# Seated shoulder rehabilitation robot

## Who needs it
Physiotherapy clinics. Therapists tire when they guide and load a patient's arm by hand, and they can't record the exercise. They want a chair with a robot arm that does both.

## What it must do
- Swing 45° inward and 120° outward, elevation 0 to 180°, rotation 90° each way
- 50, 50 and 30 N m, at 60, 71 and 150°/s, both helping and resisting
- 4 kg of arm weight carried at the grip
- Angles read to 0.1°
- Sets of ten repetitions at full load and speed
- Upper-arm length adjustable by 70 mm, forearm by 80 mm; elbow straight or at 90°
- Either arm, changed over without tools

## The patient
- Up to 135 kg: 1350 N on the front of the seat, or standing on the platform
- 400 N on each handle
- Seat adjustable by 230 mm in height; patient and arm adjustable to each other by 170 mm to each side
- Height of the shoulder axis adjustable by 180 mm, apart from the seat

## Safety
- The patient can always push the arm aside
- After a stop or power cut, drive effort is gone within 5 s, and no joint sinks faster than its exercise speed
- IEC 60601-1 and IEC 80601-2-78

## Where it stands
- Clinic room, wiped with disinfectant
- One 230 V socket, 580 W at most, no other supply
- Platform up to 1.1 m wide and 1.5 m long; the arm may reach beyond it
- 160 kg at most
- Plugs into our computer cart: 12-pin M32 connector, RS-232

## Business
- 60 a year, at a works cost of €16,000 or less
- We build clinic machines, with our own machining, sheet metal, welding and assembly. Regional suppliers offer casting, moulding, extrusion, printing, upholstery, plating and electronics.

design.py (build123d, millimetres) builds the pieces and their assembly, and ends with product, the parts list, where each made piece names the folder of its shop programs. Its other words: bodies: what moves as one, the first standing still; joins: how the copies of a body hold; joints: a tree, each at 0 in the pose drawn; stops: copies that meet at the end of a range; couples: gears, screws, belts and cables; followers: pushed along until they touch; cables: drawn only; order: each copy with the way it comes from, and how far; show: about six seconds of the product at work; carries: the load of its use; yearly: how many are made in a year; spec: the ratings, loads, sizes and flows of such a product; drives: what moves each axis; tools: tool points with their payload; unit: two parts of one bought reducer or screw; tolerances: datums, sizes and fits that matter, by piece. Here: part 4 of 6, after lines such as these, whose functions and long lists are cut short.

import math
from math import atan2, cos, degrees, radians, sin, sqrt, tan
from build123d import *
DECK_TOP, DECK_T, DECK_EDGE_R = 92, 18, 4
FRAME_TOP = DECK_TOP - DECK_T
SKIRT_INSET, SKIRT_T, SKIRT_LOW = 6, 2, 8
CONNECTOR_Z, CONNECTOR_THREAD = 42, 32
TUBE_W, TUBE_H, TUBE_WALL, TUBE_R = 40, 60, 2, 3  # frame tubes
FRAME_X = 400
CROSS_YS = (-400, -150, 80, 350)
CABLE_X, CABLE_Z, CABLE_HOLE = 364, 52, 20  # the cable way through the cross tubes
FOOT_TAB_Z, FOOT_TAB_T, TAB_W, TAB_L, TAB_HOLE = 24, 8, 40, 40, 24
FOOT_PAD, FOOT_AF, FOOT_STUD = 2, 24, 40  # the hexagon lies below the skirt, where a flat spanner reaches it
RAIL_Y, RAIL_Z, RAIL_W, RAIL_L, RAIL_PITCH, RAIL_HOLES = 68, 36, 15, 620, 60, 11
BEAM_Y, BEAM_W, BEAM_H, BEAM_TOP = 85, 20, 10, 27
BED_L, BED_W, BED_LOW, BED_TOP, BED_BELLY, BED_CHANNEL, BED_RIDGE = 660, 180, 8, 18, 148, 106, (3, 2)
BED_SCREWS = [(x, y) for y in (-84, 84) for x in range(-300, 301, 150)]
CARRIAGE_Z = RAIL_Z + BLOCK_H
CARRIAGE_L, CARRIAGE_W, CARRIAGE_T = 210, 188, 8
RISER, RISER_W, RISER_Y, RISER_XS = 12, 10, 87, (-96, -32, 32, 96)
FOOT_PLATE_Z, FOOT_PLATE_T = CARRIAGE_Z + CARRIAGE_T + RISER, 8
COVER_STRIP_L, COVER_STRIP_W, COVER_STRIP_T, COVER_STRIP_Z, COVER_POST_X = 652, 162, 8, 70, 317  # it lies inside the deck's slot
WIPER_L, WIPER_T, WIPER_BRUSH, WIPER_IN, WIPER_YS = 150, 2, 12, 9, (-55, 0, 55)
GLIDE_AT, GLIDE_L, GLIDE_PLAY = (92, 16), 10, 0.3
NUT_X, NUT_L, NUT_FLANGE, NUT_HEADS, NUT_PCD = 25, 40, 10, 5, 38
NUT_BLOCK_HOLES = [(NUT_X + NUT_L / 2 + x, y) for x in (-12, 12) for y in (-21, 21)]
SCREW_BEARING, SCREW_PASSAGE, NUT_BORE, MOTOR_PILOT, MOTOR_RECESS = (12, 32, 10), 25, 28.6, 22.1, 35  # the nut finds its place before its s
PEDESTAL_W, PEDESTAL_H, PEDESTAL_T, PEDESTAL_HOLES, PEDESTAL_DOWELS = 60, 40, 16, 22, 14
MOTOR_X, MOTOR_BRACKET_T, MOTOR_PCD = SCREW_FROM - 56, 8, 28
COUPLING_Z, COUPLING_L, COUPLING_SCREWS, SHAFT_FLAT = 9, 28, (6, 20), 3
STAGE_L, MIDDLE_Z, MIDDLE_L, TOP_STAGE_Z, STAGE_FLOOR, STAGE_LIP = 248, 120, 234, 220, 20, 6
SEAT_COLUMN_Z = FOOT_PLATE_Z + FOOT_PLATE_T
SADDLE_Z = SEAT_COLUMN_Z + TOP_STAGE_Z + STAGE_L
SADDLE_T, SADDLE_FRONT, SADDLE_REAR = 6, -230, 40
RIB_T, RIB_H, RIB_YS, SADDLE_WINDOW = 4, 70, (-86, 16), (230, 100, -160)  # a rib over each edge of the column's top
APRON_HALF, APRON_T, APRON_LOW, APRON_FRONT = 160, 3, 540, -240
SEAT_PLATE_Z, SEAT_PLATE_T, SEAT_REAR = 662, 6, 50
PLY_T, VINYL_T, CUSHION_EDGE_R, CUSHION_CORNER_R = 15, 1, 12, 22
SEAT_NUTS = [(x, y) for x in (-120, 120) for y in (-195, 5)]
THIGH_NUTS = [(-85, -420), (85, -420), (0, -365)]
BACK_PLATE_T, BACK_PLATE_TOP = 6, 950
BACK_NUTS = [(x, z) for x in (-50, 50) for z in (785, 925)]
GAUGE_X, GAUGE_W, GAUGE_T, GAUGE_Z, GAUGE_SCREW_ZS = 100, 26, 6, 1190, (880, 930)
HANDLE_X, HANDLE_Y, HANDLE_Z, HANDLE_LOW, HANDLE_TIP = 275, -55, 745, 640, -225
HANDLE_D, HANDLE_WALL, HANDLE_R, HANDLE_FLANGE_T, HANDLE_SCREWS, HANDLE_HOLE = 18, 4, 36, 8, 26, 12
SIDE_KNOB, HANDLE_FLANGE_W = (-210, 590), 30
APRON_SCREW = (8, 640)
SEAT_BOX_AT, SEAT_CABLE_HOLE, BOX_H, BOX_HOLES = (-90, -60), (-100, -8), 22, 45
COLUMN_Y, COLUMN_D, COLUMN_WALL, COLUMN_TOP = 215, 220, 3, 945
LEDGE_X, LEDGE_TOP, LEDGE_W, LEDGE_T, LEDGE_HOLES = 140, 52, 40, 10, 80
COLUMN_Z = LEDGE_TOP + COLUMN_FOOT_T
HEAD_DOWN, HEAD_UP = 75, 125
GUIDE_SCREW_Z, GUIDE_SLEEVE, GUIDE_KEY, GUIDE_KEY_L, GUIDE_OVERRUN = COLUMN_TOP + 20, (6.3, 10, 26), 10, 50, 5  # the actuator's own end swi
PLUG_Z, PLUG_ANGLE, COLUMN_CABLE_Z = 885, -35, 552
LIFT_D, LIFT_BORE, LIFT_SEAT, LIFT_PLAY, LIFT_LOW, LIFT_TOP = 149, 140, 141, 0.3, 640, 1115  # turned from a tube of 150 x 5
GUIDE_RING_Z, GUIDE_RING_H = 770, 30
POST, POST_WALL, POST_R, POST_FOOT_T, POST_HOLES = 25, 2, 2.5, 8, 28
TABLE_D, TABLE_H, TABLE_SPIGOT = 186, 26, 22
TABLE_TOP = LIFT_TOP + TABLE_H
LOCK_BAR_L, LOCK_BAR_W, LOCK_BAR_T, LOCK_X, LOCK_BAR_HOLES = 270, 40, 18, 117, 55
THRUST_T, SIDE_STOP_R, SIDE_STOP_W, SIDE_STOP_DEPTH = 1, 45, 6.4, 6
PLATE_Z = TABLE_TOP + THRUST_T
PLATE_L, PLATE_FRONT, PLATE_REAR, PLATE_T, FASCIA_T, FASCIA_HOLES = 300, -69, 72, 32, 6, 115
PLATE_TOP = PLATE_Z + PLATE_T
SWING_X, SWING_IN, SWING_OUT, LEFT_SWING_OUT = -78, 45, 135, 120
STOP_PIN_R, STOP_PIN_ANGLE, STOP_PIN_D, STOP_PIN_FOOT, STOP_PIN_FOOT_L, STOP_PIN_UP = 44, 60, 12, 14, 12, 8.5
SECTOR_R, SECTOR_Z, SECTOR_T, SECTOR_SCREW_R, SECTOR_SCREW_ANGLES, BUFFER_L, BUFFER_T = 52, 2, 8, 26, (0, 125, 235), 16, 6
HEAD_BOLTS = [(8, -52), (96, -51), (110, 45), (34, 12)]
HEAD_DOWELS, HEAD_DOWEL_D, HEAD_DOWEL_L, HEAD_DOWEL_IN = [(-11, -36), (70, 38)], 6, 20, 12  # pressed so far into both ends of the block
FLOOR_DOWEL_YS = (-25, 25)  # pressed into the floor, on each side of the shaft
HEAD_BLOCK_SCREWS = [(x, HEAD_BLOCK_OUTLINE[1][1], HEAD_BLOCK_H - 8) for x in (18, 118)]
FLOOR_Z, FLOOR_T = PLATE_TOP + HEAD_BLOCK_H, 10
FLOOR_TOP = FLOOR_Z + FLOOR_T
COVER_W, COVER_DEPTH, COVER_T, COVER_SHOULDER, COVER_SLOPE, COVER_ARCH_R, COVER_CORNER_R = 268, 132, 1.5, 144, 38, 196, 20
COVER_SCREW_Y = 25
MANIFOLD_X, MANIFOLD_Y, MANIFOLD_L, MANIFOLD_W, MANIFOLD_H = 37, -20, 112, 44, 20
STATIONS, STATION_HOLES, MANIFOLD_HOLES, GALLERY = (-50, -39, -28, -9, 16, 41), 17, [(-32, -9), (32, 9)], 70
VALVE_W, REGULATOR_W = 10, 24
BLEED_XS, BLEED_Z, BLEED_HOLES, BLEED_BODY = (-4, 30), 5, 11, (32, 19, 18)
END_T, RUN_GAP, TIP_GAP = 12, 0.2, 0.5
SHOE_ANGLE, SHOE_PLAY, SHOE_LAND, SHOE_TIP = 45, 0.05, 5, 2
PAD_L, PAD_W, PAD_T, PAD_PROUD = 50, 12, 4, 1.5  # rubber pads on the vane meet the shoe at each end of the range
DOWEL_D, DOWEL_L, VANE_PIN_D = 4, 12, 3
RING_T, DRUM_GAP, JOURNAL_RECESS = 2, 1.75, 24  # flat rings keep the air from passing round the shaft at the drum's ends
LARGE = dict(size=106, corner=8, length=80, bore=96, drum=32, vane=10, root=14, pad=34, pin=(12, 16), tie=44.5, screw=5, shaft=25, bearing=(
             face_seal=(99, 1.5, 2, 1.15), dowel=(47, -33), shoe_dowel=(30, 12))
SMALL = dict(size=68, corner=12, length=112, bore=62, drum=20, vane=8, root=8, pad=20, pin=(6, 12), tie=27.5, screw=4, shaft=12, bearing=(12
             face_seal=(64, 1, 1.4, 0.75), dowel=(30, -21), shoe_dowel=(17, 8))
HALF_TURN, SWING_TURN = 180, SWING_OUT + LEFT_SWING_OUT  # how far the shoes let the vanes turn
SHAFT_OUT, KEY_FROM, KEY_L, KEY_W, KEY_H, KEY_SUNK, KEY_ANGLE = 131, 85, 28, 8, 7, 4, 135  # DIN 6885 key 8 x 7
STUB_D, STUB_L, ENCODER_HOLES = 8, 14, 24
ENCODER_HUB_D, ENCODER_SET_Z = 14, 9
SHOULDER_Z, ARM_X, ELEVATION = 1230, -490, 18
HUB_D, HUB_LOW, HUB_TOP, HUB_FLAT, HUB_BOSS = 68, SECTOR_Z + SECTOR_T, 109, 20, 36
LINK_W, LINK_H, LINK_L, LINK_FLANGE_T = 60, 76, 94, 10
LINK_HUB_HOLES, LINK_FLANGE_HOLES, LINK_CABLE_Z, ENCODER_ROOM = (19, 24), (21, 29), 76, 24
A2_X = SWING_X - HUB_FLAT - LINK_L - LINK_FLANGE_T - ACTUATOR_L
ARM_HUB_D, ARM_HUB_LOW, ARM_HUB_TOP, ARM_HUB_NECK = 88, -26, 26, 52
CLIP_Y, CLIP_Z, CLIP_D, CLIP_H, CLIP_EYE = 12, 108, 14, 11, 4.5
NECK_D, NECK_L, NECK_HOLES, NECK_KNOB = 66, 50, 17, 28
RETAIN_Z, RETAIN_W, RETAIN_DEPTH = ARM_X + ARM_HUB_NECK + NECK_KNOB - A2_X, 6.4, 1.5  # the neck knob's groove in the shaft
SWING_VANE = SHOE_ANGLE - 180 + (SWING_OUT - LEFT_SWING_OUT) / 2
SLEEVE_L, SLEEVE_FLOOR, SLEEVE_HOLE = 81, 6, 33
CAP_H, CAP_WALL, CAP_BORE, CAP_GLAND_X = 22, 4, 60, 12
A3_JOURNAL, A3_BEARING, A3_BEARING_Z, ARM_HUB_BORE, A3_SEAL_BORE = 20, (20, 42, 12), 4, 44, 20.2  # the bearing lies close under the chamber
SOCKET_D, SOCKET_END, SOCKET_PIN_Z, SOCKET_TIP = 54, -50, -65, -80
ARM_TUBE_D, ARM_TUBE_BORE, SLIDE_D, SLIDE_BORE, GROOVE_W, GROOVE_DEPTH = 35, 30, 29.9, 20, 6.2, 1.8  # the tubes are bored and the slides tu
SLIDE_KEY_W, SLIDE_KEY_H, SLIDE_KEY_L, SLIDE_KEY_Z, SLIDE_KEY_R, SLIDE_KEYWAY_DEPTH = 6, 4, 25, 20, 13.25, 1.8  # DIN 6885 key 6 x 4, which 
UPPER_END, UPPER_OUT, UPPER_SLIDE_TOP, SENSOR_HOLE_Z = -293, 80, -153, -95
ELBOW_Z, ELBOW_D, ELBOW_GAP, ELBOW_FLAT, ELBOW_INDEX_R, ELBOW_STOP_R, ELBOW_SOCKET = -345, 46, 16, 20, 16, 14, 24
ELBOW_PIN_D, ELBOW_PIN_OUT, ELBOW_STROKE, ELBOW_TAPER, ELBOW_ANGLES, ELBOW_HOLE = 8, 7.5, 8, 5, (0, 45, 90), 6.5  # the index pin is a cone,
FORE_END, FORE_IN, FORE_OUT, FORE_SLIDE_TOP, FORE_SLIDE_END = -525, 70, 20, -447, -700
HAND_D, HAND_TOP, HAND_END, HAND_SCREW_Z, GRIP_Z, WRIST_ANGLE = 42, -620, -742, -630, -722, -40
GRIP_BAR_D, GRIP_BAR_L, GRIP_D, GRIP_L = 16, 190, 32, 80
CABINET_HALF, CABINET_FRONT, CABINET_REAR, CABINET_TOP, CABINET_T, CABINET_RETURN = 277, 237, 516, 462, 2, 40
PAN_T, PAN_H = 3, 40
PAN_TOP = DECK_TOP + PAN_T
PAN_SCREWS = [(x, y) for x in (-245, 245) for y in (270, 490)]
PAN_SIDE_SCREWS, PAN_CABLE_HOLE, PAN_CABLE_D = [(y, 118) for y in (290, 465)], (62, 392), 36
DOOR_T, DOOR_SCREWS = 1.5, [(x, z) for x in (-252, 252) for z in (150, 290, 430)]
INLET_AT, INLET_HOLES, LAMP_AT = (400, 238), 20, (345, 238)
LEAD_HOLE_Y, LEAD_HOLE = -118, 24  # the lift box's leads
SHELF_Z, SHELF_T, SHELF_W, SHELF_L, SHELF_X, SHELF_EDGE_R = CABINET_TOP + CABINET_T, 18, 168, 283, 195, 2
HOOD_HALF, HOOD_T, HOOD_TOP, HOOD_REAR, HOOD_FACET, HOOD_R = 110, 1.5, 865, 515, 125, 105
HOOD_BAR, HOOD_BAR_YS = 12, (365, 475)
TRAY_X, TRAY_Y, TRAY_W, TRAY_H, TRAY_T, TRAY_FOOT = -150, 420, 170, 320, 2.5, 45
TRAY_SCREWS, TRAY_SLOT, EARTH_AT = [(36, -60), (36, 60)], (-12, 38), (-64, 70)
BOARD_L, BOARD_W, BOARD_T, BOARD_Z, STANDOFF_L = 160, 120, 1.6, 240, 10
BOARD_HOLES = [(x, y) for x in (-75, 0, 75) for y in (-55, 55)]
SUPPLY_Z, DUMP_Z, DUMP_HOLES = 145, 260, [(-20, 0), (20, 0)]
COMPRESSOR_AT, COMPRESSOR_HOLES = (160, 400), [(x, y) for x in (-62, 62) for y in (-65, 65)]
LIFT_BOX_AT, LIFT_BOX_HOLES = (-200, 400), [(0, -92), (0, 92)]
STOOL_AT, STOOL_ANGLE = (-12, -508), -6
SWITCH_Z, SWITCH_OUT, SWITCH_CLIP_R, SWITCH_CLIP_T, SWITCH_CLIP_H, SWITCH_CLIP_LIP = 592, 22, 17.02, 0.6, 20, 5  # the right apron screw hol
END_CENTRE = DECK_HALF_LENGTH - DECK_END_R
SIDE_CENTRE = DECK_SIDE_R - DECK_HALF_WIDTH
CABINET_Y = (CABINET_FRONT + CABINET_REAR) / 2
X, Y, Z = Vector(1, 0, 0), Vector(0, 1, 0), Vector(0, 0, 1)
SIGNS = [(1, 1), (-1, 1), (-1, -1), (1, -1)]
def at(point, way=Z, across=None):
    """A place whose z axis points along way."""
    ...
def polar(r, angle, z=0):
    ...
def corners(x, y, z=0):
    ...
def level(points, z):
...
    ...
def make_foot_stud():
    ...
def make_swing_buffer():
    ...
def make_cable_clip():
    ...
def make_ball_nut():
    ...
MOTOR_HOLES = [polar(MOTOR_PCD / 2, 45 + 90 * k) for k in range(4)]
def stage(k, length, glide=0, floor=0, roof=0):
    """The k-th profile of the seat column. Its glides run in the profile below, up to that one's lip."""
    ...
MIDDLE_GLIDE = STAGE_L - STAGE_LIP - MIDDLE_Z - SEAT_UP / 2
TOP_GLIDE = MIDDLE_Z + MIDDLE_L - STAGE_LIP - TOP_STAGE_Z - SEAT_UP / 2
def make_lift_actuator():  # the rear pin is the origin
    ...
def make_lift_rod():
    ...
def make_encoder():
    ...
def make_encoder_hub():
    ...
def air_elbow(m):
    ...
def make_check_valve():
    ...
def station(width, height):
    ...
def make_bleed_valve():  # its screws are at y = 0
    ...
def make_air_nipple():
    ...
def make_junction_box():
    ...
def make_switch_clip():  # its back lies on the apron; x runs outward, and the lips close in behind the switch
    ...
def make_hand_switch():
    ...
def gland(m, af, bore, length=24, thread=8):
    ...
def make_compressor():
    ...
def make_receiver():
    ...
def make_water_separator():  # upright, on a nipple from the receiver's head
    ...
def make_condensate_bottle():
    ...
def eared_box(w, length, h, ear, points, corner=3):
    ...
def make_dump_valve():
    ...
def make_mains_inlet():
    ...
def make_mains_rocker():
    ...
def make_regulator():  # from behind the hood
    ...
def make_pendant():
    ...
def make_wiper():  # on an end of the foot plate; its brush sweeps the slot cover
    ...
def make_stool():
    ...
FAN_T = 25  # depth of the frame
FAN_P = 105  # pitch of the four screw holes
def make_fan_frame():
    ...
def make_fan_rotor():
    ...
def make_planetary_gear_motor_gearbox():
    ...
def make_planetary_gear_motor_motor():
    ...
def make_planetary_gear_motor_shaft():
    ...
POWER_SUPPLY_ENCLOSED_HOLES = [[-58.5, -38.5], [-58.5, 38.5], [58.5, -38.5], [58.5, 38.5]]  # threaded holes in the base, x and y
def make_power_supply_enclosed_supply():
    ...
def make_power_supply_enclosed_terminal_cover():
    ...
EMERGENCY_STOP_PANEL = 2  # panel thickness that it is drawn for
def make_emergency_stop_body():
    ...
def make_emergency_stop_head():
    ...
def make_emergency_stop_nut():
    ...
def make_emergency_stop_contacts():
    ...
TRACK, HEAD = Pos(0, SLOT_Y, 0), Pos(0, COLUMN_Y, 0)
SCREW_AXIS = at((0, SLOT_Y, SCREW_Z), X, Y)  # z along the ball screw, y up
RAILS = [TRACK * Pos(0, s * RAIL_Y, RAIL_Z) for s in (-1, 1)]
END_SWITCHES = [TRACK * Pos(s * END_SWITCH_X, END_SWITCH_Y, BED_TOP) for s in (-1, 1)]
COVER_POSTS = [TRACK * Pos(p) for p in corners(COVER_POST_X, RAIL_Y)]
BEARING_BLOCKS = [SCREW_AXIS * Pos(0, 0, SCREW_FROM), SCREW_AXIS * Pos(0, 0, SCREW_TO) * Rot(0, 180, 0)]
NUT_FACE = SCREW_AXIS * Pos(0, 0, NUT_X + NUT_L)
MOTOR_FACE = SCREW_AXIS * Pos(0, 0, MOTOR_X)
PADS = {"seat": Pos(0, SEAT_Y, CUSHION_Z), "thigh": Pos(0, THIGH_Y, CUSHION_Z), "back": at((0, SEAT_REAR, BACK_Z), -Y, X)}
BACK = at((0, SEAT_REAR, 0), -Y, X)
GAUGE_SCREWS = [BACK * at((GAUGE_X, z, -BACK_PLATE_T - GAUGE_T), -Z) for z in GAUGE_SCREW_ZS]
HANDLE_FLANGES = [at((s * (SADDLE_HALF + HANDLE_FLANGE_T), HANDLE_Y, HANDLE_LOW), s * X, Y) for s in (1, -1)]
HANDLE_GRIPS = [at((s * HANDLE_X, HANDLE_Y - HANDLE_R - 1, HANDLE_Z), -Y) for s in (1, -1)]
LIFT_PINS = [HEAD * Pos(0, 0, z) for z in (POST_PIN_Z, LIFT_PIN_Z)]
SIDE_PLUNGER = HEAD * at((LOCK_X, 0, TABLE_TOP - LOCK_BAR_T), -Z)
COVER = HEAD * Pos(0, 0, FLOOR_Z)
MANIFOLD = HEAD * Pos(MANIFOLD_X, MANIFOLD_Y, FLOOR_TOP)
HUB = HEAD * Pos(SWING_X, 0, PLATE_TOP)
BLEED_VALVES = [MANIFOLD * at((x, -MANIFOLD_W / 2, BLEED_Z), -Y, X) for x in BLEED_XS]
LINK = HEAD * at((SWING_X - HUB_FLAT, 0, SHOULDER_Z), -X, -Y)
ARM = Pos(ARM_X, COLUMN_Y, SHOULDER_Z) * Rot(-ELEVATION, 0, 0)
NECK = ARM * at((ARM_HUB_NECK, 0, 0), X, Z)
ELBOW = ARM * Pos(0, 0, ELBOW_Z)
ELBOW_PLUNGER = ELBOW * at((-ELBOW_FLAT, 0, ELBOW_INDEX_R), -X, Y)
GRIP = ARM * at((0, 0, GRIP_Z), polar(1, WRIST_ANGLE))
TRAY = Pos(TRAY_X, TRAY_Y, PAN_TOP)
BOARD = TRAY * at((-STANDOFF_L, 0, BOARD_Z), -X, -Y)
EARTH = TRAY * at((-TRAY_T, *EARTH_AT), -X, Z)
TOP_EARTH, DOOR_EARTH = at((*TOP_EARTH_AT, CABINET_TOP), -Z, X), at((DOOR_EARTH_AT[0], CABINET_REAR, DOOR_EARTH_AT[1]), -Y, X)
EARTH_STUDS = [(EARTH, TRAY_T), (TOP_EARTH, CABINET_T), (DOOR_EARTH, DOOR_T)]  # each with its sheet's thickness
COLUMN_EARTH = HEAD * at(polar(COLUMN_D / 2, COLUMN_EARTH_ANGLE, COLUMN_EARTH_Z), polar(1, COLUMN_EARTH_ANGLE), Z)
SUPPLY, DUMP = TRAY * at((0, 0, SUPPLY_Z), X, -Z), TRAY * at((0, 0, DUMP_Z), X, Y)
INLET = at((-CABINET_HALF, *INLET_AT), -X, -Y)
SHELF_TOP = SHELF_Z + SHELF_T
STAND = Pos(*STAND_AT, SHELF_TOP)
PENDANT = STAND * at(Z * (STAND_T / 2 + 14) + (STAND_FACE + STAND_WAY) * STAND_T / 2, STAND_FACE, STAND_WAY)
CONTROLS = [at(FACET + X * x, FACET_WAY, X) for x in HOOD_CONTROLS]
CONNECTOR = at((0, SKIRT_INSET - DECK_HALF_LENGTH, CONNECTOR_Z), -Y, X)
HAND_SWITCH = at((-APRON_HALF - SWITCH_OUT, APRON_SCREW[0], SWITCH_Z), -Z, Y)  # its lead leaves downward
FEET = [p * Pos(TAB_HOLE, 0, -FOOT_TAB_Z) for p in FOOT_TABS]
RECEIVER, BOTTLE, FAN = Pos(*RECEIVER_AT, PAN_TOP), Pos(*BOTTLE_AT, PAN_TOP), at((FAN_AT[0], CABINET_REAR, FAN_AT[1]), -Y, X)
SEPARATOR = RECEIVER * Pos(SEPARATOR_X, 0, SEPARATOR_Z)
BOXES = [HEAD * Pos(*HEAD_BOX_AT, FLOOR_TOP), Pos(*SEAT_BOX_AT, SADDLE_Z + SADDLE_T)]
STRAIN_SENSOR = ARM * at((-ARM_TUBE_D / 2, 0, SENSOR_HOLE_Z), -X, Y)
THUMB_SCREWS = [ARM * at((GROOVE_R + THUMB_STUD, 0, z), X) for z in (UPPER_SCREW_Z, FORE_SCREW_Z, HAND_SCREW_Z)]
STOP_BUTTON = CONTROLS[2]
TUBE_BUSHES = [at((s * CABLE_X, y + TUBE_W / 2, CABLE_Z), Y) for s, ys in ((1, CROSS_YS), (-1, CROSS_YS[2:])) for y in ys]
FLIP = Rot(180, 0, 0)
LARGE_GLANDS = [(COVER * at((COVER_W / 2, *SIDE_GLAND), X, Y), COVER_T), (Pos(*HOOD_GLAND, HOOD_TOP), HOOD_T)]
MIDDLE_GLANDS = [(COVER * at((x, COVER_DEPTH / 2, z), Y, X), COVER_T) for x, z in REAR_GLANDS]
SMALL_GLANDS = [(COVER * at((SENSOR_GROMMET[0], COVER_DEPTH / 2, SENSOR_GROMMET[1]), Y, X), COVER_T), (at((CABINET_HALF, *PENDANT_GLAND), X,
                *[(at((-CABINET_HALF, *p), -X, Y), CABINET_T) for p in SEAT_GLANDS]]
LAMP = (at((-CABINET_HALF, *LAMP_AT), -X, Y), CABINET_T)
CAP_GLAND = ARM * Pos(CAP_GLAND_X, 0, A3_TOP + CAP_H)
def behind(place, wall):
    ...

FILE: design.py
class Actuator:
    """The places of an actuator's pieces. frame: z along the shaft; low: where its housing begins; vane: the vane's angle."""

    def __init__(self, size, frame, low, vane):
        high, middle = low + size["length"], low + size["length"] / 2
        self.frame, self.rotor, self.housing = frame, frame * Rot(0, 0, vane), frame * Pos(0, 0, low)
        self.front, self.rear = frame * Pos(0, 0, low - END_T) * FLIP, frame * Pos(0, 0, high + END_T)
        self.face_seals = [face * Pos(0, 0, size["face_seal"][3] / 2 - END_T) for face in (self.front, self.rear)]
        self.vane, self.shoe = self.rotor * Pos(0, 0, middle), frame * Rot(0, 0, SHOE_ANGLE) * Pos(0, 0, middle)
        self.vane_lip, self.shoe_lip = [place * at((0, 0, 0), -Y, X) for place in (self.vane, self.shoe)]
        self.pads = [self.vane * at((size["pad"], s * (size["vane"] / 2 + PAD_PROUD - PAD_T), 0), s * Y, Z) for s in (1, -1)]
        self.pins = [self.vane * at(p - Y * size["pin"][1] / 2, Y) for p in vane_pins(size)]
        self.housing_dowels, self.shoe_dowels = [[frame * Pos(p + Z * (z - DOWEL_L / 2)) for z in (low, high) for p in points] for points in (housing_dowels(size), shoe_dowels(size))]
        self.drum_seals = [face * Pos(0, 0, DRUM_GAP / 2 - DRUM_AT) for face in (self.front, self.rear)]
        self.bearings = [face * Pos(0, 0, -size["bearing"][2]) for face in (self.front, self.rear)]
        self.seals = [face * Pos(0, 0, -SEAL_AT) for face in (self.front, self.rear)]
        self.ports = [self.housing * at(way * size["size"] / 2 + aside * size["port"] + Z * size["port_z"], way, Z) for way, aside in ((X, Y), (Y, X))]
        self.ties = corners(size["tie"], size["tie"])

    def screws(self, face, over=0):
        return [face * Pos(x, y, over) for x, y, _ in self.ties]


A1 = Actuator(LARGE, HEAD * Pos(SWING_X, 0, FLOOR_TOP), END_T, SWING_VANE)
A2 = Actuator(LARGE, HEAD * at((A2_X, 0, SHOULDER_Z), X, Y), END_T, SHOE_ANGLE - HALF_TURN / 2 - ELEVATION)
A3 = Actuator(SMALL, ARM, ARM_HUB_TOP, SHOE_ANGLE + 180)
AIR_ELBOWS = [*A1.ports, *A3.ports, A2.ports[0] * Rot(0, 0, -90)]
LARGE_BEARINGS = A1.bearings + A2.bearings + [HUB * Pos(0, 0, -LARGE["bearing"][2])]
ENCODERS = [A1.rear, A2.rear, A3.rear]

if __name__ == "__main__":
    assembly = Compound(children=[
        # platform
        Pos(0, 0, FRAME_TOP) * make_deck(),  # Deck-1
        Pos(0, -END_CENTRE, SKIRT_LOW) * Rot(0, 0, -90) * make_front_skirt(),  # Front skirt-1
        Pos(0, END_CENTRE, SKIRT_LOW) * Rot(0, 0, 90) * make_rear_skirt(),  # Rear skirt-1
        *[Rot(0, 0, a) * Pos(-SIDE_CENTRE, 0, SKIRT_LOW) * make_side_skirt() for a in (0, 180)],  # Side skirt
        *[Rot(0, 0, a) * Pos(0, -FRAME_X, FRAME_TOP - TUBE_H / 2) * make_long_tube() for a in (90, -90)],  # Long tube
        *[Pos(0, y, FRAME_TOP - TUBE_H / 2) * make_cross_tube() for y in CROSS_YS],  # Cross tube
        *[TRACK * Rot(0, 0, a) * Pos(0, BEAM_Y, BEAM_TOP) * make_rail_beam() for a in (180, 0)],  # Rail beam
        TRACK * make_drive_bed(),  # Drive bed-1
        *[TRACK * Pos(x, y, RAIL_Z) * button_screw(6, 20) for x, y in BED_SCREWS],  # Bed screw
        *[HEAD * Pos(s * LEDGE_X, 0, LEDGE_TOP) * make_ledge() for s in (-1, 1)],  # Ledge
        *[p * make_foot_tab() for p in FOOT_TABS],  # Foot tab
        *[p * make_deck_tab() for p in DECK_TABS],  # Deck tab
        *[p * make_foot_stud() for p in FEET],  # Foot stud
        *[p * turned((0, 0), (FOOT_AF / 2, 0), (FOOT_AF / 2, FOOT_PAD), (0, FOOT_PAD)) for p in FEET],  # Foot base
        *[p * Pos(TAB_HOLE, 0, 0) * FLIP * wood_screw() for p in DECK_TABS],  # Deck screw
        CONNECTOR * turned((0, -14), (16, -14), (16, 0), (22, 0), (22, 6), (18, 6), (18, 30), (14, 30), (14, 12), (0, 12)),  # Base connector-1
        behind(CONNECTOR, SKIRT_T + 0.5) * nut(CONNECTOR_THREAD, 38, 6),  # Connector nut-1
        *[p * bush(CABLE_HOLE, TUBE_W) for p in TUBE_BUSHES],  # Tube bush
        Pos(*STOOL_AT, DECK_TOP) * Rot(0, 0, STOOL_ANGLE) * make_stool(),  # Step stool-1
        HAND_SWITCH * make_hand_switch(),  # Hand switch-1
        # seat traverse
        *[p * make_rail() for p in RAILS],  # Rail
        *[p * Pos(x, 0, 9.7) * cap_screw(4, 16) for p in RAILS for x in RAIL_XS],  # Rail screw
        *[TRACK * Pos(x, y, RAIL_Z) * make_rail_block() for x, y in BLOCKS],  # Rail block
        *[p * make_bearing_block() for p in BEARING_BLOCKS],  # Bearing block
        *[p * Pos(0, 0, -SCREW_BEARING[2]) * outer_ring(*SCREW_BEARING) for p in BEARING_BLOCKS],  # Screw bearing outer
        *[p * Pos(0, 0, -SCREW_BEARING[2]) * inner_ring(*SCREW_BEARING) for p in BEARING_BLOCKS],  # Screw bearing inner
        SCREW_AXIS * make_ball_screw(),  # Ball screw-1
        NUT_FACE * make_ball_nut(),  # Ball nut-1
        NUT_FACE * make_nut_block(),  # Nut block-1
        *[NUT_FACE * Pos(polar(NUT_PCD / 2, 45 + 90 * k, NUT_FLANGE)) * cap_screw(5, 20) for k in range(4)],  # Nut screw
        MOTOR_FACE * Pos(0, 0, PEDESTAL_T) * make_motor_bracket(),  # Motor bracket-1
        MOTOR_FACE * make_planetary_gear_motor_gearbox(),  # Traverse gearbox-1
        MOTOR_FACE * make_planetary_gear_motor_motor(),  # Traverse motor-1
        MOTOR_FACE * make_planetary_gear_motor_shaft(),  # Traverse motor shaft-1
        *[MOTOR_FACE * Pos(p + Z * MOTOR_BRACKET_T) * cap_screw(3, 14) for p in MOTOR_HOLES],  # Motor screw
        MOTOR_FACE * Pos(0, 0, COUPLING_Z) * make_coupling(),  # Coupling-1
        *[MOTOR_FACE * at((SHAFT_FLAT + 5, 0, COUPLING_Z + z), X) * set_screw(4, 5) for z in COUPLING_SCREWS],  # Coupling screw
        *[TRACK * Pos(x, s * PEDESTAL_HOLES, BED_TOP + PEDESTAL_H - 6) * cap_screw(5, 45) for x in PEDESTAL_XS for s in (-1, 1)],  # Pedestal screw
        *[TRACK * Pos(x, y, BED_TOP - DOWEL_L / 2) * dowel(DOWEL_D, DOWEL_L) for x, y in PEDESTAL_PINS],  # Pedestal dowel
        *[p * make_end_switch() for p in END_SWITCHES],  # End switch
        *[TRACK * Pos(x, y, BED_TOP + 4) * cap_screw(4, 12) for x, y in END_SWITCH_SCREWS],  # End switch screw
        TRACK * Pos(0, 0, CARRIAGE_Z) * make_carriage(),  # Carriage-1
        *[TRACK * Pos(x, y, CARRIAGE_Z + CARRIAGE_T) * sunk_screw(5, 16) for x, y in BLOCK_SCREWS],  # Block screw
        *[TRACK * Pos(x, y, CARRIAGE_Z + CARRIAGE_T) * sunk_screw(6, 20) for x, y in NUT_BLOCK_HOLES],  # Nut block screw
        *[TRACK * at(p, -Z) * Pos(0, 0, GLIDE_L) * set_screw(12, GLIDE_L) for p in corners(*GLIDE_AT, COVER_STRIP_Z - GLIDE_PLAY)],  # Glide
        *[p * Pos(0, 0, RAIL_Z) * ring(4.3, 8, COVER_STRIP_Z - RAIL_Z) for p in COVER_POSTS],  # Cover spacer
        TRACK * Pos(0, 0, COVER_STRIP_Z + COVER_STRIP_T) * make_slot_cover(),  # Slot cover-1
        *[p * Pos(0, 0, COVER_STRIP_Z + COVER_STRIP_T) * sunk_screw(4, 50) for p in COVER_POSTS],  # Slot cover screw
        *[TRACK * Pos(0, s * RISER_Y, CARRIAGE_Z + CARRIAGE_T) * make_riser() for s in (-1, 1)],  # Riser
        TRACK * Pos(0, 0, FOOT_PLATE_Z) * make_foot_plate(),  # Foot plate-1
        *[TRACK * Pos(x, y, SEAT_COLUMN_Z) * cap_screw(5, 30) for x, y in RISER_SCREWS],  # Riser screw
        *[TRACK * Rot(0, 0, angle) * Pos(CARRIAGE_L / 2, 0, SEAT_COLUMN_Z) * make_wiper() for angle in (0, 180)],  # Wiper
        *[TRACK * Pos(x, y, SEAT_COLUMN_Z + WIPER_T) * cap_screw(5, 8) for x, y in WIPER_SCREWS],  # Wiper screw
        # seat
        TRACK * Pos(0, 0, SEAT_COLUMN_Z) * stage(0, STAGE_L, floor=STAGE_FLOOR),  # Seat column base-1
        TRACK * Pos(0, 0, SEAT_COLUMN_Z + MIDDLE_Z) * stage(1, MIDDLE_L, MIDDLE_GLIDE),  # Seat column middle-1
        TRACK * Pos(0, 0, SADDLE_Z - STAGE_L) * stage(2, STAGE_L, TOP_GLIDE, roof=16),  # Seat column top-1
        *[TRACK * at((x, y, FOOT_PLATE_Z), -Z) * sunk_screw(8, 20) for x, y in SEAT_COLUMN_SCREWS],  # Foot plate screw
        Pos(0, 0, SADDLE_Z) * make_saddle(),  # Saddle-1
        *[at((0, y, SADDLE_Z + SADDLE_T), -Y, X) * make_saddle_rib() for y in RIB_YS],  # Saddle rib
        *[TRACK * Pos(x, y, SADDLE_Z + SADDLE_T) * cap_screw(8, 16) for x, y in SEAT_COLUMN_SCREWS],  # Saddle screw
        Pos(*SEAT_CABLE_HOLE, SADDLE_Z + SADDLE_T) * bush(24, SADDLE_T),  # Saddle bush-1
        *[at((s * (SADDLE_HALF - SADDLE_T), HANDLE_Y, HANDLE_LOW), -s * X) * bush(HANDLE_HOLE, 13) for s in (1, -1)],  # Handle bush
        *[p * make_junction_box() for p in BOXES],  # Junction box
        *[p * Pos(s * BOX_HOLES, 0, BOX_H - 4) * cap_screw(4, 25) for p in BOXES for s in (-1, 1)],  # Box screw
        Pos(0, 0, APRON_LOW) * make_apron(),  # Apron-1
        Pos(0, 0, SEAT_PLATE_Z) * make_seat_plate(),  # Seat plate-1
        BACK * make_back_plate(),  # Back plate-1
        PADS["seat"] * make_seat_board(),  # Seat board-1
        PADS["seat"] * make_seat_foam(),  # Seat foam-1
        PADS["seat"] * make_seat_cover(),  # Seat cover-1
        PADS["thigh"] * make_thigh_board(),  # Thigh board-1
        PADS["thigh"] * make_thigh_foam(),  # Thigh foam-1
        PADS["thigh"] * make_thigh_cover(),  # Thigh cover-1
        PADS["back"] * make_back_board(),  # Back board-1
        PADS["back"] * make_back_foam(),  # Back foam-1
        PADS["back"] * make_back_cover(),  # Back cover-1
        *[PADS[pad] * Pos(x, y, PLY_T - 2) * make_tee_nut() for pad in PADS for x, y in CUSHIONS[pad][2]],  # Tee nut
        *[at((x, y, SEAT_PLATE_Z), -Z) * cap_screw(6, 20) for x, y in SEAT_NUTS + THIGH_NUTS[:2]],  # Cushion screw
        *[BACK * at((x, z, -BACK_PLATE_T), -Z) * cap_screw(6, 20) for x, z in BACK_NUTS],  # Cushion screw
        at((*THIGH_NUTS[2], SEAT_PLATE_Z), -Z) * star_knob(60, 22, 46, 6, 20, lobes=3),  # Thigh knob-1
        *[at((s * APRON_HALF, *SIDE_KNOB), s * X) * star_knob(32, 22, 36, 6, 12) for s in (-1, 1)],  # Seat knob
        *[at((s * APRON_HALF - SWITCH_CLIP_T * (s < 0), *APRON_SCREW), s * X) * button_screw(6, 12) for s in (-1, 1)],  # Apron screw
        Pos(-APRON_HALF, *APRON_SCREW) * Rot(0, 0, 180) * make_switch_clip(),  # Switch clip-1
        BACK * Pos(0, 0, -BACK_PLATE_T) * make_shoulder_gauge(),  # Shoulder gauge-1
        *[p * ring(5.3, 10, 1) for p in GAUGE_SCREWS],  # Gauge washer
        *[p * Pos(0, 0, 1) * button_screw(5, 12) for p in GAUGE_SCREWS],  # Gauge screw
        BACK * Pos(0, GAUGE_Z, -BACK_PLATE_T) * star_knob(70, 22, 46, 8, 25, lobes=0),  # Marker knob-1
        BACK * Pos(0, GAUGE_Z, 44 - BACK_PLATE_T) * ring(6, 20, 2),  # Marker knob eye-1
        BACK * at((0, GAUGE_Z, -BACK_PLATE_T - GAUGE_T), -Z) * knurled_nut(),  # Marker nut-1

        Pos(SADDLE_HALF + HANDLE_FLANGE_T, HANDLE_Y, HANDLE_LOW) * make_left_handle(),  # Left handle-1
        Pos(-SADDLE_HALF - HANDLE_FLANGE_T, HANDLE_Y, HANDLE_LOW) * make_right_handle(),  # Right handle-1
        *[p * make_handle_flange() for p in HANDLE_FLANGES],  # Handle flange
        *[p * Pos(s * HANDLE_SCREWS, 0, 0) * button_screw(6, 14) for p in HANDLE_FLANGES for s in (-1, 1)],  # Handle screw
        *[p * turned((8.75, 0), (15, 0), (17, 3), (17, 156), (14, 160), (0, 160), (0, 136), (8.75, 136)) for p in HANDLE_GRIPS],  # Handle grip
        *[p * turned((0, 160), (10, 160), (10, 164), (7, 167), (0, 167)) for p in HANDLE_GRIPS],  # Handle button
        # rear column and head lift
        HEAD * Pos(0, 0, COLUMN_Z) * make_column(),  # Column-1
        HEAD * Pos(0, 0, COLUMN_Z) * make_column_foot(),  # Column foot-1
        *[HEAD * Pos(p) * cap_screw(10, 20) for p in corners(LEDGE_X, LEDGE_HOLES, COLUMN_Z)],  # Column screw
        HEAD * at(polar(COLUMN_D / 2, PLUG_ANGLE, PLUG_Z), polar(1, PLUG_ANGLE)) * turned((10.5, -7), (12, -7), (12.9, -4), (12.4, -4), (12.4, 0), (17, 0), (17, 2), (12, 4), (0, 4), (0, 1), (10.5, 1)),  # Hole plug-1
        HEAD * at((0, COLUMN_D / 2, COLUMN_CABLE_Z), Y) * bush(16, COLUMN_WALL),  # Column bush-1
        *[HEAD * Pos(0, 0, z) * make_post_foot() for z in (POST_LOW, LIFT_TOP - TABLE_SPIGOT)],  # Post foot
        HEAD * at((0, 0, POST_LOW), -X, Z) * make_post(),  # Post-1
        HEAD * at((0, 0, SOCKET_TOP), X, -Z) * make_rod_socket(),  # Rod socket-1
        *[HEAD * at((0, s * POST_HOLES, LEDGE_TOP), -Z) * cap_screw(6, 20) for s in (-1, 1)],  # Post screw
        LIFT_PINS[0] * make_lift_actuator(),  # Lift actuator-1
        LIFT_PINS[0] * Pos(0, 0, HEAD_DOWN) * make_lift_rod(),  # Lift rod-1
        *[p * at((0, POST / 2, 0), Y) * cap_screw(6, 35) for p in LIFT_PINS],  # Lift pin
        *[p * at((0, -POST / 2, 0), -Y) * nut(6, 10, 7) for p in LIFT_PINS],  # Lift pin nut
        HEAD * Pos(0, 0, LIFT_LOW) * make_lift_tube(),  # Lift tube-1
        HEAD * Pos(0, 0, GUIDE_RING_Z) * make_guide_ring(),  # Guide ring-1
        *[HEAD * at(polar(COLUMN_D / 2 - 0.3, a, GUIDE_RING_SCREW_Z), polar(1, a)) * sunk_screw(4, 20) for a in LIFT_ANGLES],  # Guide ring screw
        HEAD * Pos(0, 0, COLUMN_TOP) * make_column_collar(),  # Column collar-1
        *[HEAD * at(polar(COLUMN_D / 2, a, COLLAR_SCREW_Z), polar(1, a)) * button_screw(6, 20) for a in COLLAR_ANGLES],  # Collar screw
        HEAD * at((0, GUIDE_KEY_R, GUIDE_SCREW_Z), Y, Z) * make_guide_key(),  # Guide key-1
        HEAD * at((0, GUIDE_KEY_R, GUIDE_SCREW_Z), Y) * ring(*GUIDE_SLEEVE),  # Guide sleeve-1
        HEAD * at((0, GUIDE_KEY_R + GUIDE_SLEEVE[2], GUIDE_SCREW_Z), Y) * cap_screw(6, 35),  # Guide screw-1
        HEAD * Pos(0, 0, LIFT_TOP) * make_turntable(),  # Turntable-1
        *[HEAD * at(polar(LIFT_D / 2 - 0.4, a, LIFT_SCREW_Z), polar(1, a)) * sunk_screw(5, 16) for a in LIFT_ANGLES],  # Turntable screw
        *[HEAD * Pos(0, s * POST_HOLES, TABLE_TOP - 17) * cap_screw(6, 40) for s in (-1, 1)],  # Socket screw
        HEAD * Pos(0, 0, TABLE_TOP) * make_lock_bar(),  # Lock bar-1
        *[HEAD * Pos(s * LOCK_BAR_HOLES, 0, TABLE_TOP - 9) * cap_screw(8, 25) for s in (-1, 1)],  # Lock bar screw
        SIDE_PLUNGER * plunger_body(LOCK_BAR_T),  # Side plunger-1
        SIDE_PLUNGER * plunger_pin(LOCK_BAR_T, 38),  # Side plunger pin-1
        HEAD * at((-LOCK_X, -9, PLATE_Z - 25), -Z) * star_knob(36, 14, 26, 6, 25),  # Side clamp knob-1
        HEAD * Pos(0, -SIDE_STOP_R, TABLE_TOP - 14) * dowel(6, 20),  # Side stop pin-1
        HEAD * Pos(0, 0, TABLE_TOP) * make_thrust_washer(),  # Thrust washer-1
        HEAD * Pos(0, 0, TABLE_TOP) * make_swivel_post(),  # Swivel post-1
        HEAD * Pos(0, 0, TABLE_TOP + PIVOT_NECK + 3.5) * cap_screw(10, 40),  # Swivel screw-1
        # head
        HEAD * Pos(0, 0, PLATE_TOP) * make_head_plate(),  # Head plate-1
        *[HEAD * Pos(p + Z * (PLATE_Z - drop)) * make_swing_stop_pin() for p, drop in zip(STOP_PINS, (0, STOP_PIN_DROP))],  # Swing stop pin
        HEAD * at((0, PLATE_FRONT - FASCIA_T, PLATE_Z + PLATE_T / 2), -Y, X) * make_fascia(),  # Fascia-1
        *[HEAD * at((s * FASCIA_HOLES, PLATE_FRONT - FASCIA_T, PLATE_Z + PLATE_T / 2), -Y) * button_screw(8, 20) for s in (-1, 1)],  # Fascia screw
        HEAD * Pos(0, 0, PLATE_TOP) * make_head_block(),  # Head block-1
        *[HEAD * Pos(0, 0, PLATE_TOP) * at(p, -Y) * button_screw(4, 8) for p in HEAD_BLOCK_SCREWS],  # Head block screw
        *[HEAD * Pos(p) * dowel(HEAD_DOWEL_D, HEAD_DOWEL_L) for z in (PLATE_TOP + HEAD_DOWEL_IN - HEAD_DOWEL_L, FLOOR_Z - HEAD_DOWEL_IN) for p in level(HEAD_DOWELS, z)],  # Head dowel
        COVER * make_head_floor(),  # Head floor-1
        *[HEAD * Pos(SWING_X, y, FLOOR_TOP - DOWEL_L / 2) * dowel(DOWEL_D, DOWEL_L) for y in FLOOR_DOWEL_YS],  # Floor dowel
        *[HEAD * Pos(x, y, FLOOR_TOP) * cap_screw(8, 140) for x, y in HEAD_BOLTS],  # Head bolt
        COVER * make_cover_arch(),  # Cover arch-1
        COVER * at((0, -COVER_DEPTH / 2, 0), -Y, X) * make_cover_front(),  # Cover front-1
        COVER * at((0, COVER_DEPTH / 2 - COVER_T, 0), -Y, X) * make_cover_rear(),  # Cover rear-1
        *[COVER * at((a * COVER_W / 2, b * COVER_SCREW_Y, FLOOR_T / 2), a * X) * button_screw(4, 10) for a, b in SIGNS],  # Cover screw
        MANIFOLD * make_manifold(),  # Manifold-1
        *[MANIFOLD * at((x, y, -FLOOR_T), -Z) * sunk_screw(4, 16) for x, y in MANIFOLD_HOLES],  # Manifold screw
        *[MANIFOLD * Pos(x, 0, MANIFOLD_H) * station(VALVE_W, 95) for x in STATIONS[:2]],  # Holding valve
        MANIFOLD * Pos(STATIONS[2], 0, MANIFOLD_H) * station(VALVE_W, 95),  # Direction valve-1
        *[p * make_bleed_valve() for p in BLEED_VALVES],  # Bleed valve
        *[p * Pos(s * BLEED_HOLES, 0, BLEED_BODY[2]) * cap_screw(3, 25) for p in BLEED_VALVES for s in (-1, 1)],  # Bleed valve screw
        *[MANIFOLD * Pos(x, 0, MANIFOLD_H) * station(REGULATOR_W, 82) for x in STATIONS[3:]],  # Pressure regulator
        *[MANIFOLD * Pos(x, s * STATION_HOLES, MANIFOLD_H + 6) * cap_screw(3, 12) for x in STATIONS for s in (-1, 1)],  # Valve screw
        MANIFOLD * at((MANIFOLD_L / 2, 0, MANIFOLD_H / 2), X, Z) * make_air_nipple(),  # Air nipple-1
        *[p * gland(20, 24, 15) for p, _ in LARGE_GLANDS],  # Large gland
        *[behind(*g) * nut(20, 24, 5) for g in LARGE_GLANDS],  # Large gland nut
        *[p * gland(16, 20, 12) for p, _ in MIDDLE_GLANDS],  # Middle gland
        *[behind(*g) * nut(16, 20, 5) for g in MIDDLE_GLANDS],  # Middle gland nut
        *[p * gland(12, 15, 5.2, 18) for p, _ in SMALL_GLANDS],  # Small gland
        *[behind(*g) * nut(12, 15, 5) for g in (*SMALL_GLANDS, LAMP)],  # Small nut
        # the actuators of A1 and A2
        *[a.housing * make_large_housing() for a in (A1, A2)],  # Large housing
        *[a.front * make_front_plate() for a in (A1, A2)],  # Front plate
        *[a.rear * make_rear_plate() for a in (A1, A2)],  # Rear plate
        *[a.rotor * make_large_rotor() for a in (A1, A2)],  # Large rotor
        *[p * face_o_ring(LARGE) for p in A1.face_seals + A2.face_seals],  # Large face ring
        *[a.vane * make_large_vane() for a in (A1, A2)],  # Large vane
        *[a.vane_lip * make_large_vane_lip() for a in (A1, A2)],  # Large vane lip
        *[p * make_stop_pad() for a in (A1, A2, A3) for p in a.pads],  # Stop pad
        A1.shoe * make_swing_shoe(),  # Swing shoe-1
        A2.shoe * make_elevation_shoe(),  # Elevation shoe-1
        *[a.shoe_lip * make_large_shoe_lip() for a in (A1, A2)],  # Large shoe lip
        *[p * dowel(DOWEL_D, DOWEL_L) for a in (A1, A2, A3) for p in a.housing_dowels],  # Housing dowel
        *[p * dowel(DOWEL_D, DOWEL_L) for a in (A1, A2, A3) for p in a.shoe_dowels],  # Shoe dowel
        *[p * make_large_drum_seal() for p in A1.drum_seals + A2.drum_seals],  # Large drum seal
        *[p * dowel(VANE_PIN_D, LARGE["pin"][1]) for p in A1.pins + A2.pins],  # Large vane pin
        *[p * o_ring(LARGE["shaft"]) for p in A1.seals + A2.seals],  # Large O-ring
        *[p * outer_ring(*LARGE["bearing"]) for p in LARGE_BEARINGS],  # Large bearing outer
        *[p * inner_ring(*LARGE["bearing"]) for p in LARGE_BEARINGS],  # Large bearing inner
        *[p * circlip(LARGE["shaft"]) for a in (A1, A2) for p in (a.front, a.rear)],  # Large circlip
        *[a.rotor * at(polar(LARGE["shaft"] / 2 - KEY_SUNK, KEY_ANGLE, -KEY_FROM - KEY_L / 2), polar(1, KEY_ANGLE), Z) * parallel_key(KEY_W, KEY_H, KEY_L) for a in (A1, A2)],  # Key
        *[p * cap_screw(5, 25) for p in A1.screws(A1.rear) + A2.screws(A2.front)],  # End plate screw
        *[p * sunk_screw(5, 35) for p in A1.screws(A1.front, FLOOR_T)],  # Floor screw
        *[p * cap_screw(5, 35) for p in A2.screws(A2.rear, LINK_FLANGE_T)],  # Flange screw
        *[p * air_elbow(5) for p in AIR_ELBOWS],  # Air elbow
        A2.ports[1] * make_check_valve(),  # Check valve-1
        *[p * make_encoder() for p in ENCODERS],  # Encoder
        *[p * make_encoder_hub() for p in ENCODERS],  # Encoder hub
        *[p * at((STUB_D / 2 + 3, 0, ENCODER_SET_Z), X) * set_screw(3, 3) for p in ENCODERS],  # Encoder set screw
        *[p * Pos(0, s * ENCODER_HOLES, 3) * cap_screw(3, 8) for p in ENCODERS for s in (-1, 1)],  # Encoder screw
        # swinging link
        HUB * make_hub(),  # Hub-1
        *[HUB * at(polar(LARGE["shaft"] / 2 + 16, HUB_SET_ANGLE, z), polar(1, HUB_SET_ANGLE)) * set_screw(8, 16) for z in HUB_SET_ZS],  # Hub set screw
        HUB * Pos(0, 0, SECTOR_Z) * make_stop_sector(),  # Stop sector-1
        *[HUB * at(p + Z * SECTOR_Z, -Z) * sunk_screw(5, 16) for p in SECTOR_SCREWS],  # Sector screw
        *[HUB * Rot(0, 0, s * SECTOR_ANGLE) * Pos(STOP_PIN_R - 1.5, s * (STOP_PIN_D + BUFFER_T) / 2, SECTOR_Z) * make_swing_buffer() for s in (-1, 1)],  # Swing buffer
        LINK * make_link(),  # Link-1
        *[LINK * at(p, -Z) * cap_screw(6, 50) for p in corners(*LINK_HUB_HOLES, -HUB_FLAT - 16)],  # Hub screw
        LINK * Pos(0, 0, LINK_L) * make_link_flange(),  # Link flange-1
        *[LINK * Pos(p) * sunk_screw(6, 20) for p in corners(*LINK_FLANGE_HOLES, LINK_L + LINK_FLANGE_T)],  # Link screw
        # arm, with the actuator of A3
        NECK * make_neck(),  # Neck-1
        NECK * Pos(0, 0, NECK_L) * make_shoulder_sleeve(),  # Shoulder sleeve-1
        *[NECK * Pos(p) * cap_screw(6, 70) for p in corners(NECK_HOLES, NECK_HOLES, NECK_L + SLEEVE_FLOOR)],  # Neck screw
        NECK * at((0, LARGE["shaft"] / 2 - RETAIN_DEPTH + 25, NECK_KNOB), Y) * star_knob(25, 6, 16, 6, 25),  # Neck knob-1
        ARM * make_arm_hub(),  # Arm hub-1
        A3.housing * make_small_housing(),  # Small housing-1
        A3.rear * make_top_plate(),  # Top plate-1
        A3.rotor * make_small_rotor(),  # Small rotor-1
        *[p * face_o_ring(SMALL) for p in A3.face_seals],  # Small face ring
        A3.vane * make_small_vane(),  # Small vane-1
        A3.vane_lip * make_small_vane_lip(),  # Small vane lip-1
        A3.shoe * make_rotation_shoe(),  # Rotation shoe-1
        A3.shoe_lip * make_small_shoe_lip(),  # Small shoe lip-1
        A3.drum_seals[1] * make_small_drum_seal(),  # Small drum seal-1
        ARM * Pos(0, 0, ARM_HUB_TOP - RING_T / 2) * make_journal_seal(),  # Journal seal-1
        *[p * dowel(VANE_PIN_D, SMALL["pin"][1]) for p in A3.pins],  # Small vane pin
        ARM * Pos(0, 0, A3_SEAL_Z) * o_ring(A3_JOURNAL),  # Hub O-ring-1
        A3.seals[1] * o_ring(SMALL["shaft"]),  # Top O-ring-1
        ARM * Pos(0, 0, A3_BEARING_Z) * outer_ring(*A3_BEARING),  # Hub bearing outer-1
        ARM * Pos(0, 0, A3_BEARING_Z) * inner_ring(*A3_BEARING),  # Hub bearing inner-1
        A3.bearings[1] * outer_ring(*SMALL["bearing"]),  # Top bearing outer-1
        A3.bearings[1] * inner_ring(*SMALL["bearing"]),  # Top bearing inner-1
        A3.rear * circlip(SMALL["shaft"]),  # Small circlip-1
        *[p * cap_screw(4, 65) for p in A3.screws(ARM * Pos(0, 0, ARM_HUB_LOW) * FLIP)],  # Arm hub screw
        A3.rear * make_red_cap(),  # Red cap-1
        *[p * cap_screw(4, 45) for p in A3.screws(A3.rear, CAP_H)],  # Cap screw
        CAP_GLAND * gland(16, 20, 12, 16, 5),  # Cap gland-1
        ARM * at((-SMALL["size"] / 2, CLIP_Y, CLIP_Z), -X, Z) * make_cable_clip(),  # Cable clip-1
        ARM * make_tube_socket(),  # Tube socket-1
        ARM * make_upper_tube(),  # Upper tube-1
        STRAIN_SENSOR * turned((0, -5), (3.97, -5), (3.97, 0), (5, 0), (5, 3), (0, 3)),  # Strain sensor-1
        ARM * at((0, -ARM_TUBE_D / 2, SOCKET_PIN_Z), Y) * dowel(6, 35),  # Socket pin-1
        *[ARM * at((0, SLIDE_KEY_R, z + SLIDE_KEY_Z), Y, Z) * parallel_key(SLIDE_KEY_W, SLIDE_KEY_H, SLIDE_KEY_L) for z in (UPPER_END, FORE_END)],  # Slide key
        *[ARM * Pos(0, 0, z) * make_tube_clamp() for z in (UPPER_END, FORE_END)],  # Tube clamp
        *[p * make_thumb_screw() for p in THUMB_SCREWS],  # Thumb screw
        ARM * make_upper_slide(),  # Upper slide-1
        ELBOW * make_elbow_fork(),  # Elbow fork-1
        ARM * at((0, -20, FORK_PIN_Z), Y) * dowel(6, 40),  # Fork pin-1
        ELBOW * at((-ELBOW_FLAT, 0, 0), X) * dowel(10, 40),  # Elbow pin-1
        ELBOW * at((-16, 0, -ELBOW_STOP_R), X) * dowel(5, 32),  # Elbow stop pin-1
        ELBOW_PLUNGER * plunger_body(ELBOW_FLAT - ELBOW_GAP / 2, 16, 18, ELBOW_PIN_D + 0.03),  # Elbow plunger-1
        ELBOW_PLUNGER * make_elbow_plunger_pin(),  # Elbow plunger pin-1
        ELBOW * FLIP * make_elbow_tongue(),  # Elbow tongue-1
        ARM * make_forearm_tube(),  # Forearm tube-1
        ARM * make_forearm_slide(),  # Forearm slide-1
        ARM * make_hand_piece(),  # Hand piece-1
        GRIP * make_grip_bar(),  # Grip bar-1
        *[GRIP * p * Pos(0, 0, HAND_D / 2 + 1) * turned((7.75, 0), (GRIP_D / 2, 0), (GRIP_D / 2, GRIP_L - 5), (GRIP_D / 2 - 5, GRIP_L), (0, GRIP_L), (0, 75), (7.75, 75)) for p in (Pos(), FLIP)],  # Hand grip
        # cabinet and hood
        Pos(0, 0, DECK_TOP) * make_cabinet_pan(),  # Cabinet pan-1
        *[Pos(x, y, PAN_TOP) * wood_screw() for x, y in PAN_SCREWS],  # Pan screw
        Pos(*COMPRESSOR_AT, PAN_TOP) * make_compressor(),  # Compressor-1
        RECEIVER * make_receiver(),  # Receiver-1
        SEPARATOR * make_water_separator(),  # Water separator-1
        BOTTLE * make_condensate_bottle(),  # Condensate bottle-1
        Pos(*PAN_CABLE_HOLE, PAN_TOP) * bush(PAN_CABLE_D, PAN_T + DECK_T),  # Pan bush-1
        *[Pos(x, y, PAN_TOP + 8) * tapping_screw(25) for x, y in AIR_UNIT_SCREWS],  # Air unit screw
        TRAY * make_tray(),  # Tray-1
        *[TRAY * Pos(x, y, TRAY_T) * tapping_screw(19) for x, y in TRAY_SCREWS],  # Tray screw
        *[BOARD * Pos(x, y, -STANDOFF_L) * ring(3, 4.2, STANDOFF_L) for x, y in BOARD_HOLES],  # Standoff
        BOARD * make_controller_board(),  # Controller board-1
        *[BOARD * Pos(x, y, BOARD_T) * cap_screw(3, 8) for x, y in BOARD_HOLES],  # Board screw
        SUPPLY * make_power_supply_enclosed_supply(),  # Power supply-1
        SUPPLY * make_power_supply_enclosed_terminal_cover(),  # Terminal cover-1
        *[SUPPLY * at((x, y, -TRAY_T), -Z) * cap_screw(3, 4) for x, y in POWER_SUPPLY_ENCLOSED_HOLES],  # Supply screw
        *[p * ring(4.3, 12, 1) for p in (EARTH, TOP_EARTH, DOOR_EARTH, COLUMN_EARTH)],  # Earth terminal
        *[behind(*stud) * button_screw(4, 10) for stud in EARTH_STUDS],  # Earth screw
        *[p * Pos(0, 0, 1) * nut(4, 7, 3.2) for p, _ in EARTH_STUDS],  # Earth nut
        COLUMN_EARTH * Pos(0, 0, 1) * button_screw(4, 6),  # Column earth screw-1
        DUMP * make_dump_valve(),  # Dump valve-1
        *[DUMP * at((x, y, -TRAY_T), -Z) * clinch_nut(4) for x, y in DUMP_HOLES],  # Clinch nut
        *[at((s * (PAN_HALF - PAN_T), y, z), -s * X) * clinch_nut(4) for s in (-1, 1) for y, z in PAN_SIDE_SCREWS],  # Pan nut
        *[at((x, CABINET_REAR - CABINET_T, z), -Y) * clinch_nut(4) for x, z in DOOR_SCREWS],  # Door nut
        *[behind(INLET * Pos(0, s * INLET_HOLES, 0), CABINET_T) * clinch_nut(3) for s in (-1, 1)],  # Inlet nut
        *[DUMP * Pos(x, y, 24.5) * cap_screw(4, 30) for x, y in DUMP_HOLES],  # Dump valve screw
        Pos() * make_left_wall(),  # Left wall-1
        Pos() * make_right_wall(),  # Right wall-1
        Pos(0, 0, CABINET_TOP) * make_cabinet_top(),  # Cabinet top-1
        *[at((s * CABINET_HALF, y, z), s * X) * button_screw(4, 8) for s in (-1, 1) for y, z in PAN_SIDE_SCREWS],  # Wall screw
        at((0, CABINET_REAR, 0), -Y, X) * make_door(),  # Door-1
        FAN * make_fan_frame(),  # Fan-1
        FAN * make_fan_rotor(),  # Fan rotor-1
        *[FAN * at(p, -Z) * button_screw(4, 35) for p in corners(FAN_P / 2, FAN_P / 2, -DOOR_T)],  # Fan screw
        *[FAN * Pos(p) * nut(4, 7, 3.2) for p in corners(FAN_P / 2, FAN_P / 2, FAN_T)],  # Fan nut
        *[at((x, CABINET_REAR + DOOR_T, z), Y) * button_screw(4, 6) for x, z in DOOR_SCREWS],  # Door screw
        INLET * make_mains_inlet(),  # Mains inlet-1
        INLET * Pos(15, 0, 3) * make_mains_rocker(),  # Mains rocker-1
        *[INLET * Pos(0, s * INLET_HOLES, 3) * button_screw(3, 8) for s in (-1, 1)],  # Inlet screw
        LAMP[0] * turned((0, -24), (5, -24), (5, -12), (6, -12), (6, 0), (8, 0), (8, 3), (4, 6), (0, 6)),  # Ready lamp-1

        Pos(SHELF_X, CABINET_Y, SHELF_Z) * make_left_shelf(),  # Left shelf-1
        Pos(-SHELF_X, CABINET_Y, SHELF_Z) * make_right_shelf(),  # Right shelf-1
        *[at((x, y, CABINET_TOP), -Z) * tapping_screw() for x, y in SHELF_HOLES],  # Shelf screw
        Pos(-SHELF_X, CABINET_Y + LEAD_HOLE_Y, SHELF_TOP) * bush(LEAD_HOLE, SHELF_T + CABINET_T),  # Shelf bush-1
        Pos(*LIFT_BOX_AT, SHELF_TOP) * eared_box(100, 168, 62, 2, LIFT_BOX_HOLES, 12),  # Lift box-1
        STAND * make_pendant_stand(),  # Pendant stand-1
        *[Pos(x, y, SHELF_TOP + 2) * tapping_screw() for x, y in LIFT_BOX_SCREWS + STAND_SCREWS],  # Top screw
        PENDANT * make_pendant(),  # Pendant-1
        *[at((s * (HOOD_HALF - HOOD_T / 2), 0, 0), X, Y) * make_hood_side() for s in (-1, 1)],  # Hood side
        Pos() * make_hood_back(),  # Hood back-1
        *[Pos(s * HOOD_BAR_X, sum(HOOD_BAR_YS) / 2, SHELF_Z) * make_hood_bar() for s in (-1, 1)],  # Hood bar
        *[at((s * HOOD_BAR_X, y, CABINET_TOP), -Z) * cap_screw(5, 12) for s in (-1, 1) for y in HOOD_BAR_YS],  # Hood screw
        CONTROLS[0] * turned((0, -22), (6, -22), (6, -12), (11, -12), (11, 0), (25, 0), (25, 22), (22, 24), (0, 24)),  # Pressure gauge-1
        CONTROLS[1] * Pos(0, 0, -HOOD_T) * make_regulator(),  # Supply regulator-1
        *[p * nut(22, 27, 6) for p in (behind(CONTROLS[0], HOOD_T), CONTROLS[1])],  # Panel nut
        STOP_BUTTON * make_emergency_stop_body(),  # Stop button-1
        STOP_BUTTON * make_emergency_stop_head(),  # Stop button head-1
        STOP_BUTTON * Pos(0, 0, EMERGENCY_STOP_PANEL - HOOD_T) * make_emergency_stop_nut(),  # Stop button nut-1
        STOP_BUTTON * make_emergency_stop_contacts(),  # Stop button contacts-1
    ])


# ================================================================ the product
def each(name, last, first=1):
    return [f"{name}-{k}" for k in range(first, last + 1)]


def one(*names):
    return [f"{name}-1" for name in names]


def xyz(v):
    return [round(c, 4) for c in Vector(v)]


def spot(frame, x=0, y=0, z=0):
    return (frame * Pos(x, y, z)).position


def way_of(frame, v=Z):
    return spot(frame, *v) - frame.position


STEEL, S355, SHEET, ALU, POM, PLY = "mild steel S235", "structural steel S355", "steel DC01", "aluminium 6061-T6", "acetal (POM)", "plywood"
ALU_SHEET = "aluminium 5754-H111"  # it bends and welds well
GREY, DARK, PALE, WOOD = "#55565a paint", "#333436 paint", "#dcdcdf anodised aluminium", "#8c3a1a paint"
MADE = {
    (PLY, WOOD): "Deck, Left shelf, Right shelf",  # faced with a cherry laminate
    (PLY, "birch"): "Seat board, Thigh board, Back board",
    ("foam", "#e4dcc0 foam"): "Seat foam, Thigh foam, Back foam",
    ("leather", "#a3a3b0 leather"): "Seat cover, Thigh cover, Back cover",
    (STEEL, DARK): "Front skirt, Rear skirt, Side skirt, Long tube, Cross tube, Rail beam, Ledge, Foot tab, Deck tab",
    (STEEL, GREY): "Saddle, Saddle rib, Apron, Back plate",
    (ALU_SHEET, GREY): "Column, Column foot, Cabinet pan, Left wall, Right wall, Cabinet top, Door, Hood side, Hood back",
    (ALU, GREY): "Hood bar",
    (S355, GREY): "Seat plate",
    (SHEET, GREY): "Cover arch, Cover front, Cover rear",
    (STEEL, "zinc steel"): "Carriage, Riser, Foot plate, Post foot, Post, Rod socket, Tray, Stop sector",
    (STEEL, "#a9a9dc zinc steel"): "Shoulder gauge, Lock bar",
    (S355, "zinc steel"): "Large vane, Small vane",
    ("alloy steel 42CrMo4", "steel"): "Large rotor, Small rotor",
    ("steel C45", "blackened steel"): "Swivel post, Swing stop pin",
    ("brass CW617N", "brass"): "Guide key",
    ("stainless steel 304", "chrome"): "Lift tube, Left handle, Right handle, Handle flange, Pendant stand",
    ("rubber NBR", "black rubber"): "Stop pad, Large vane lip, Small vane lip, Large shoe lip, Small shoe lip, Large drum seal, Small drum seal, Journal seal",
    (POM, "#a5a5a8 plastic"): "Column collar, Guide ring",
    (POM, "black plastic"): "Thrust washer",
    (ALU, "aluminium"): "Drive bed, Bearing block, Motor bracket, Nut block, Manifold, Swing shoe, Elevation shoe, Rotation shoe, Hub, Neck, Shoulder sleeve, Grip bar, Upper slide, Forearm slide",
    (ALU, PALE): "Arm hub, Tube socket, Upper tube, Forearm tube, Tube clamp, Elbow fork, Elbow tongue, Hand piece",
    (ALU, "#1b1b20 anodised aluminium"): "Slot cover, Turntable, Head block, Head floor, Link, Link flange, Small housing, Top plate",
    (ALU, "#4c4c52 anodised aluminium"): "Head plate, Fascia, Large housing, Front plate, Rear plate",
    (ALU, "#c8242c anodised aluminium"): "Red cap",
    ("FR4", "green"): "Controller board"}
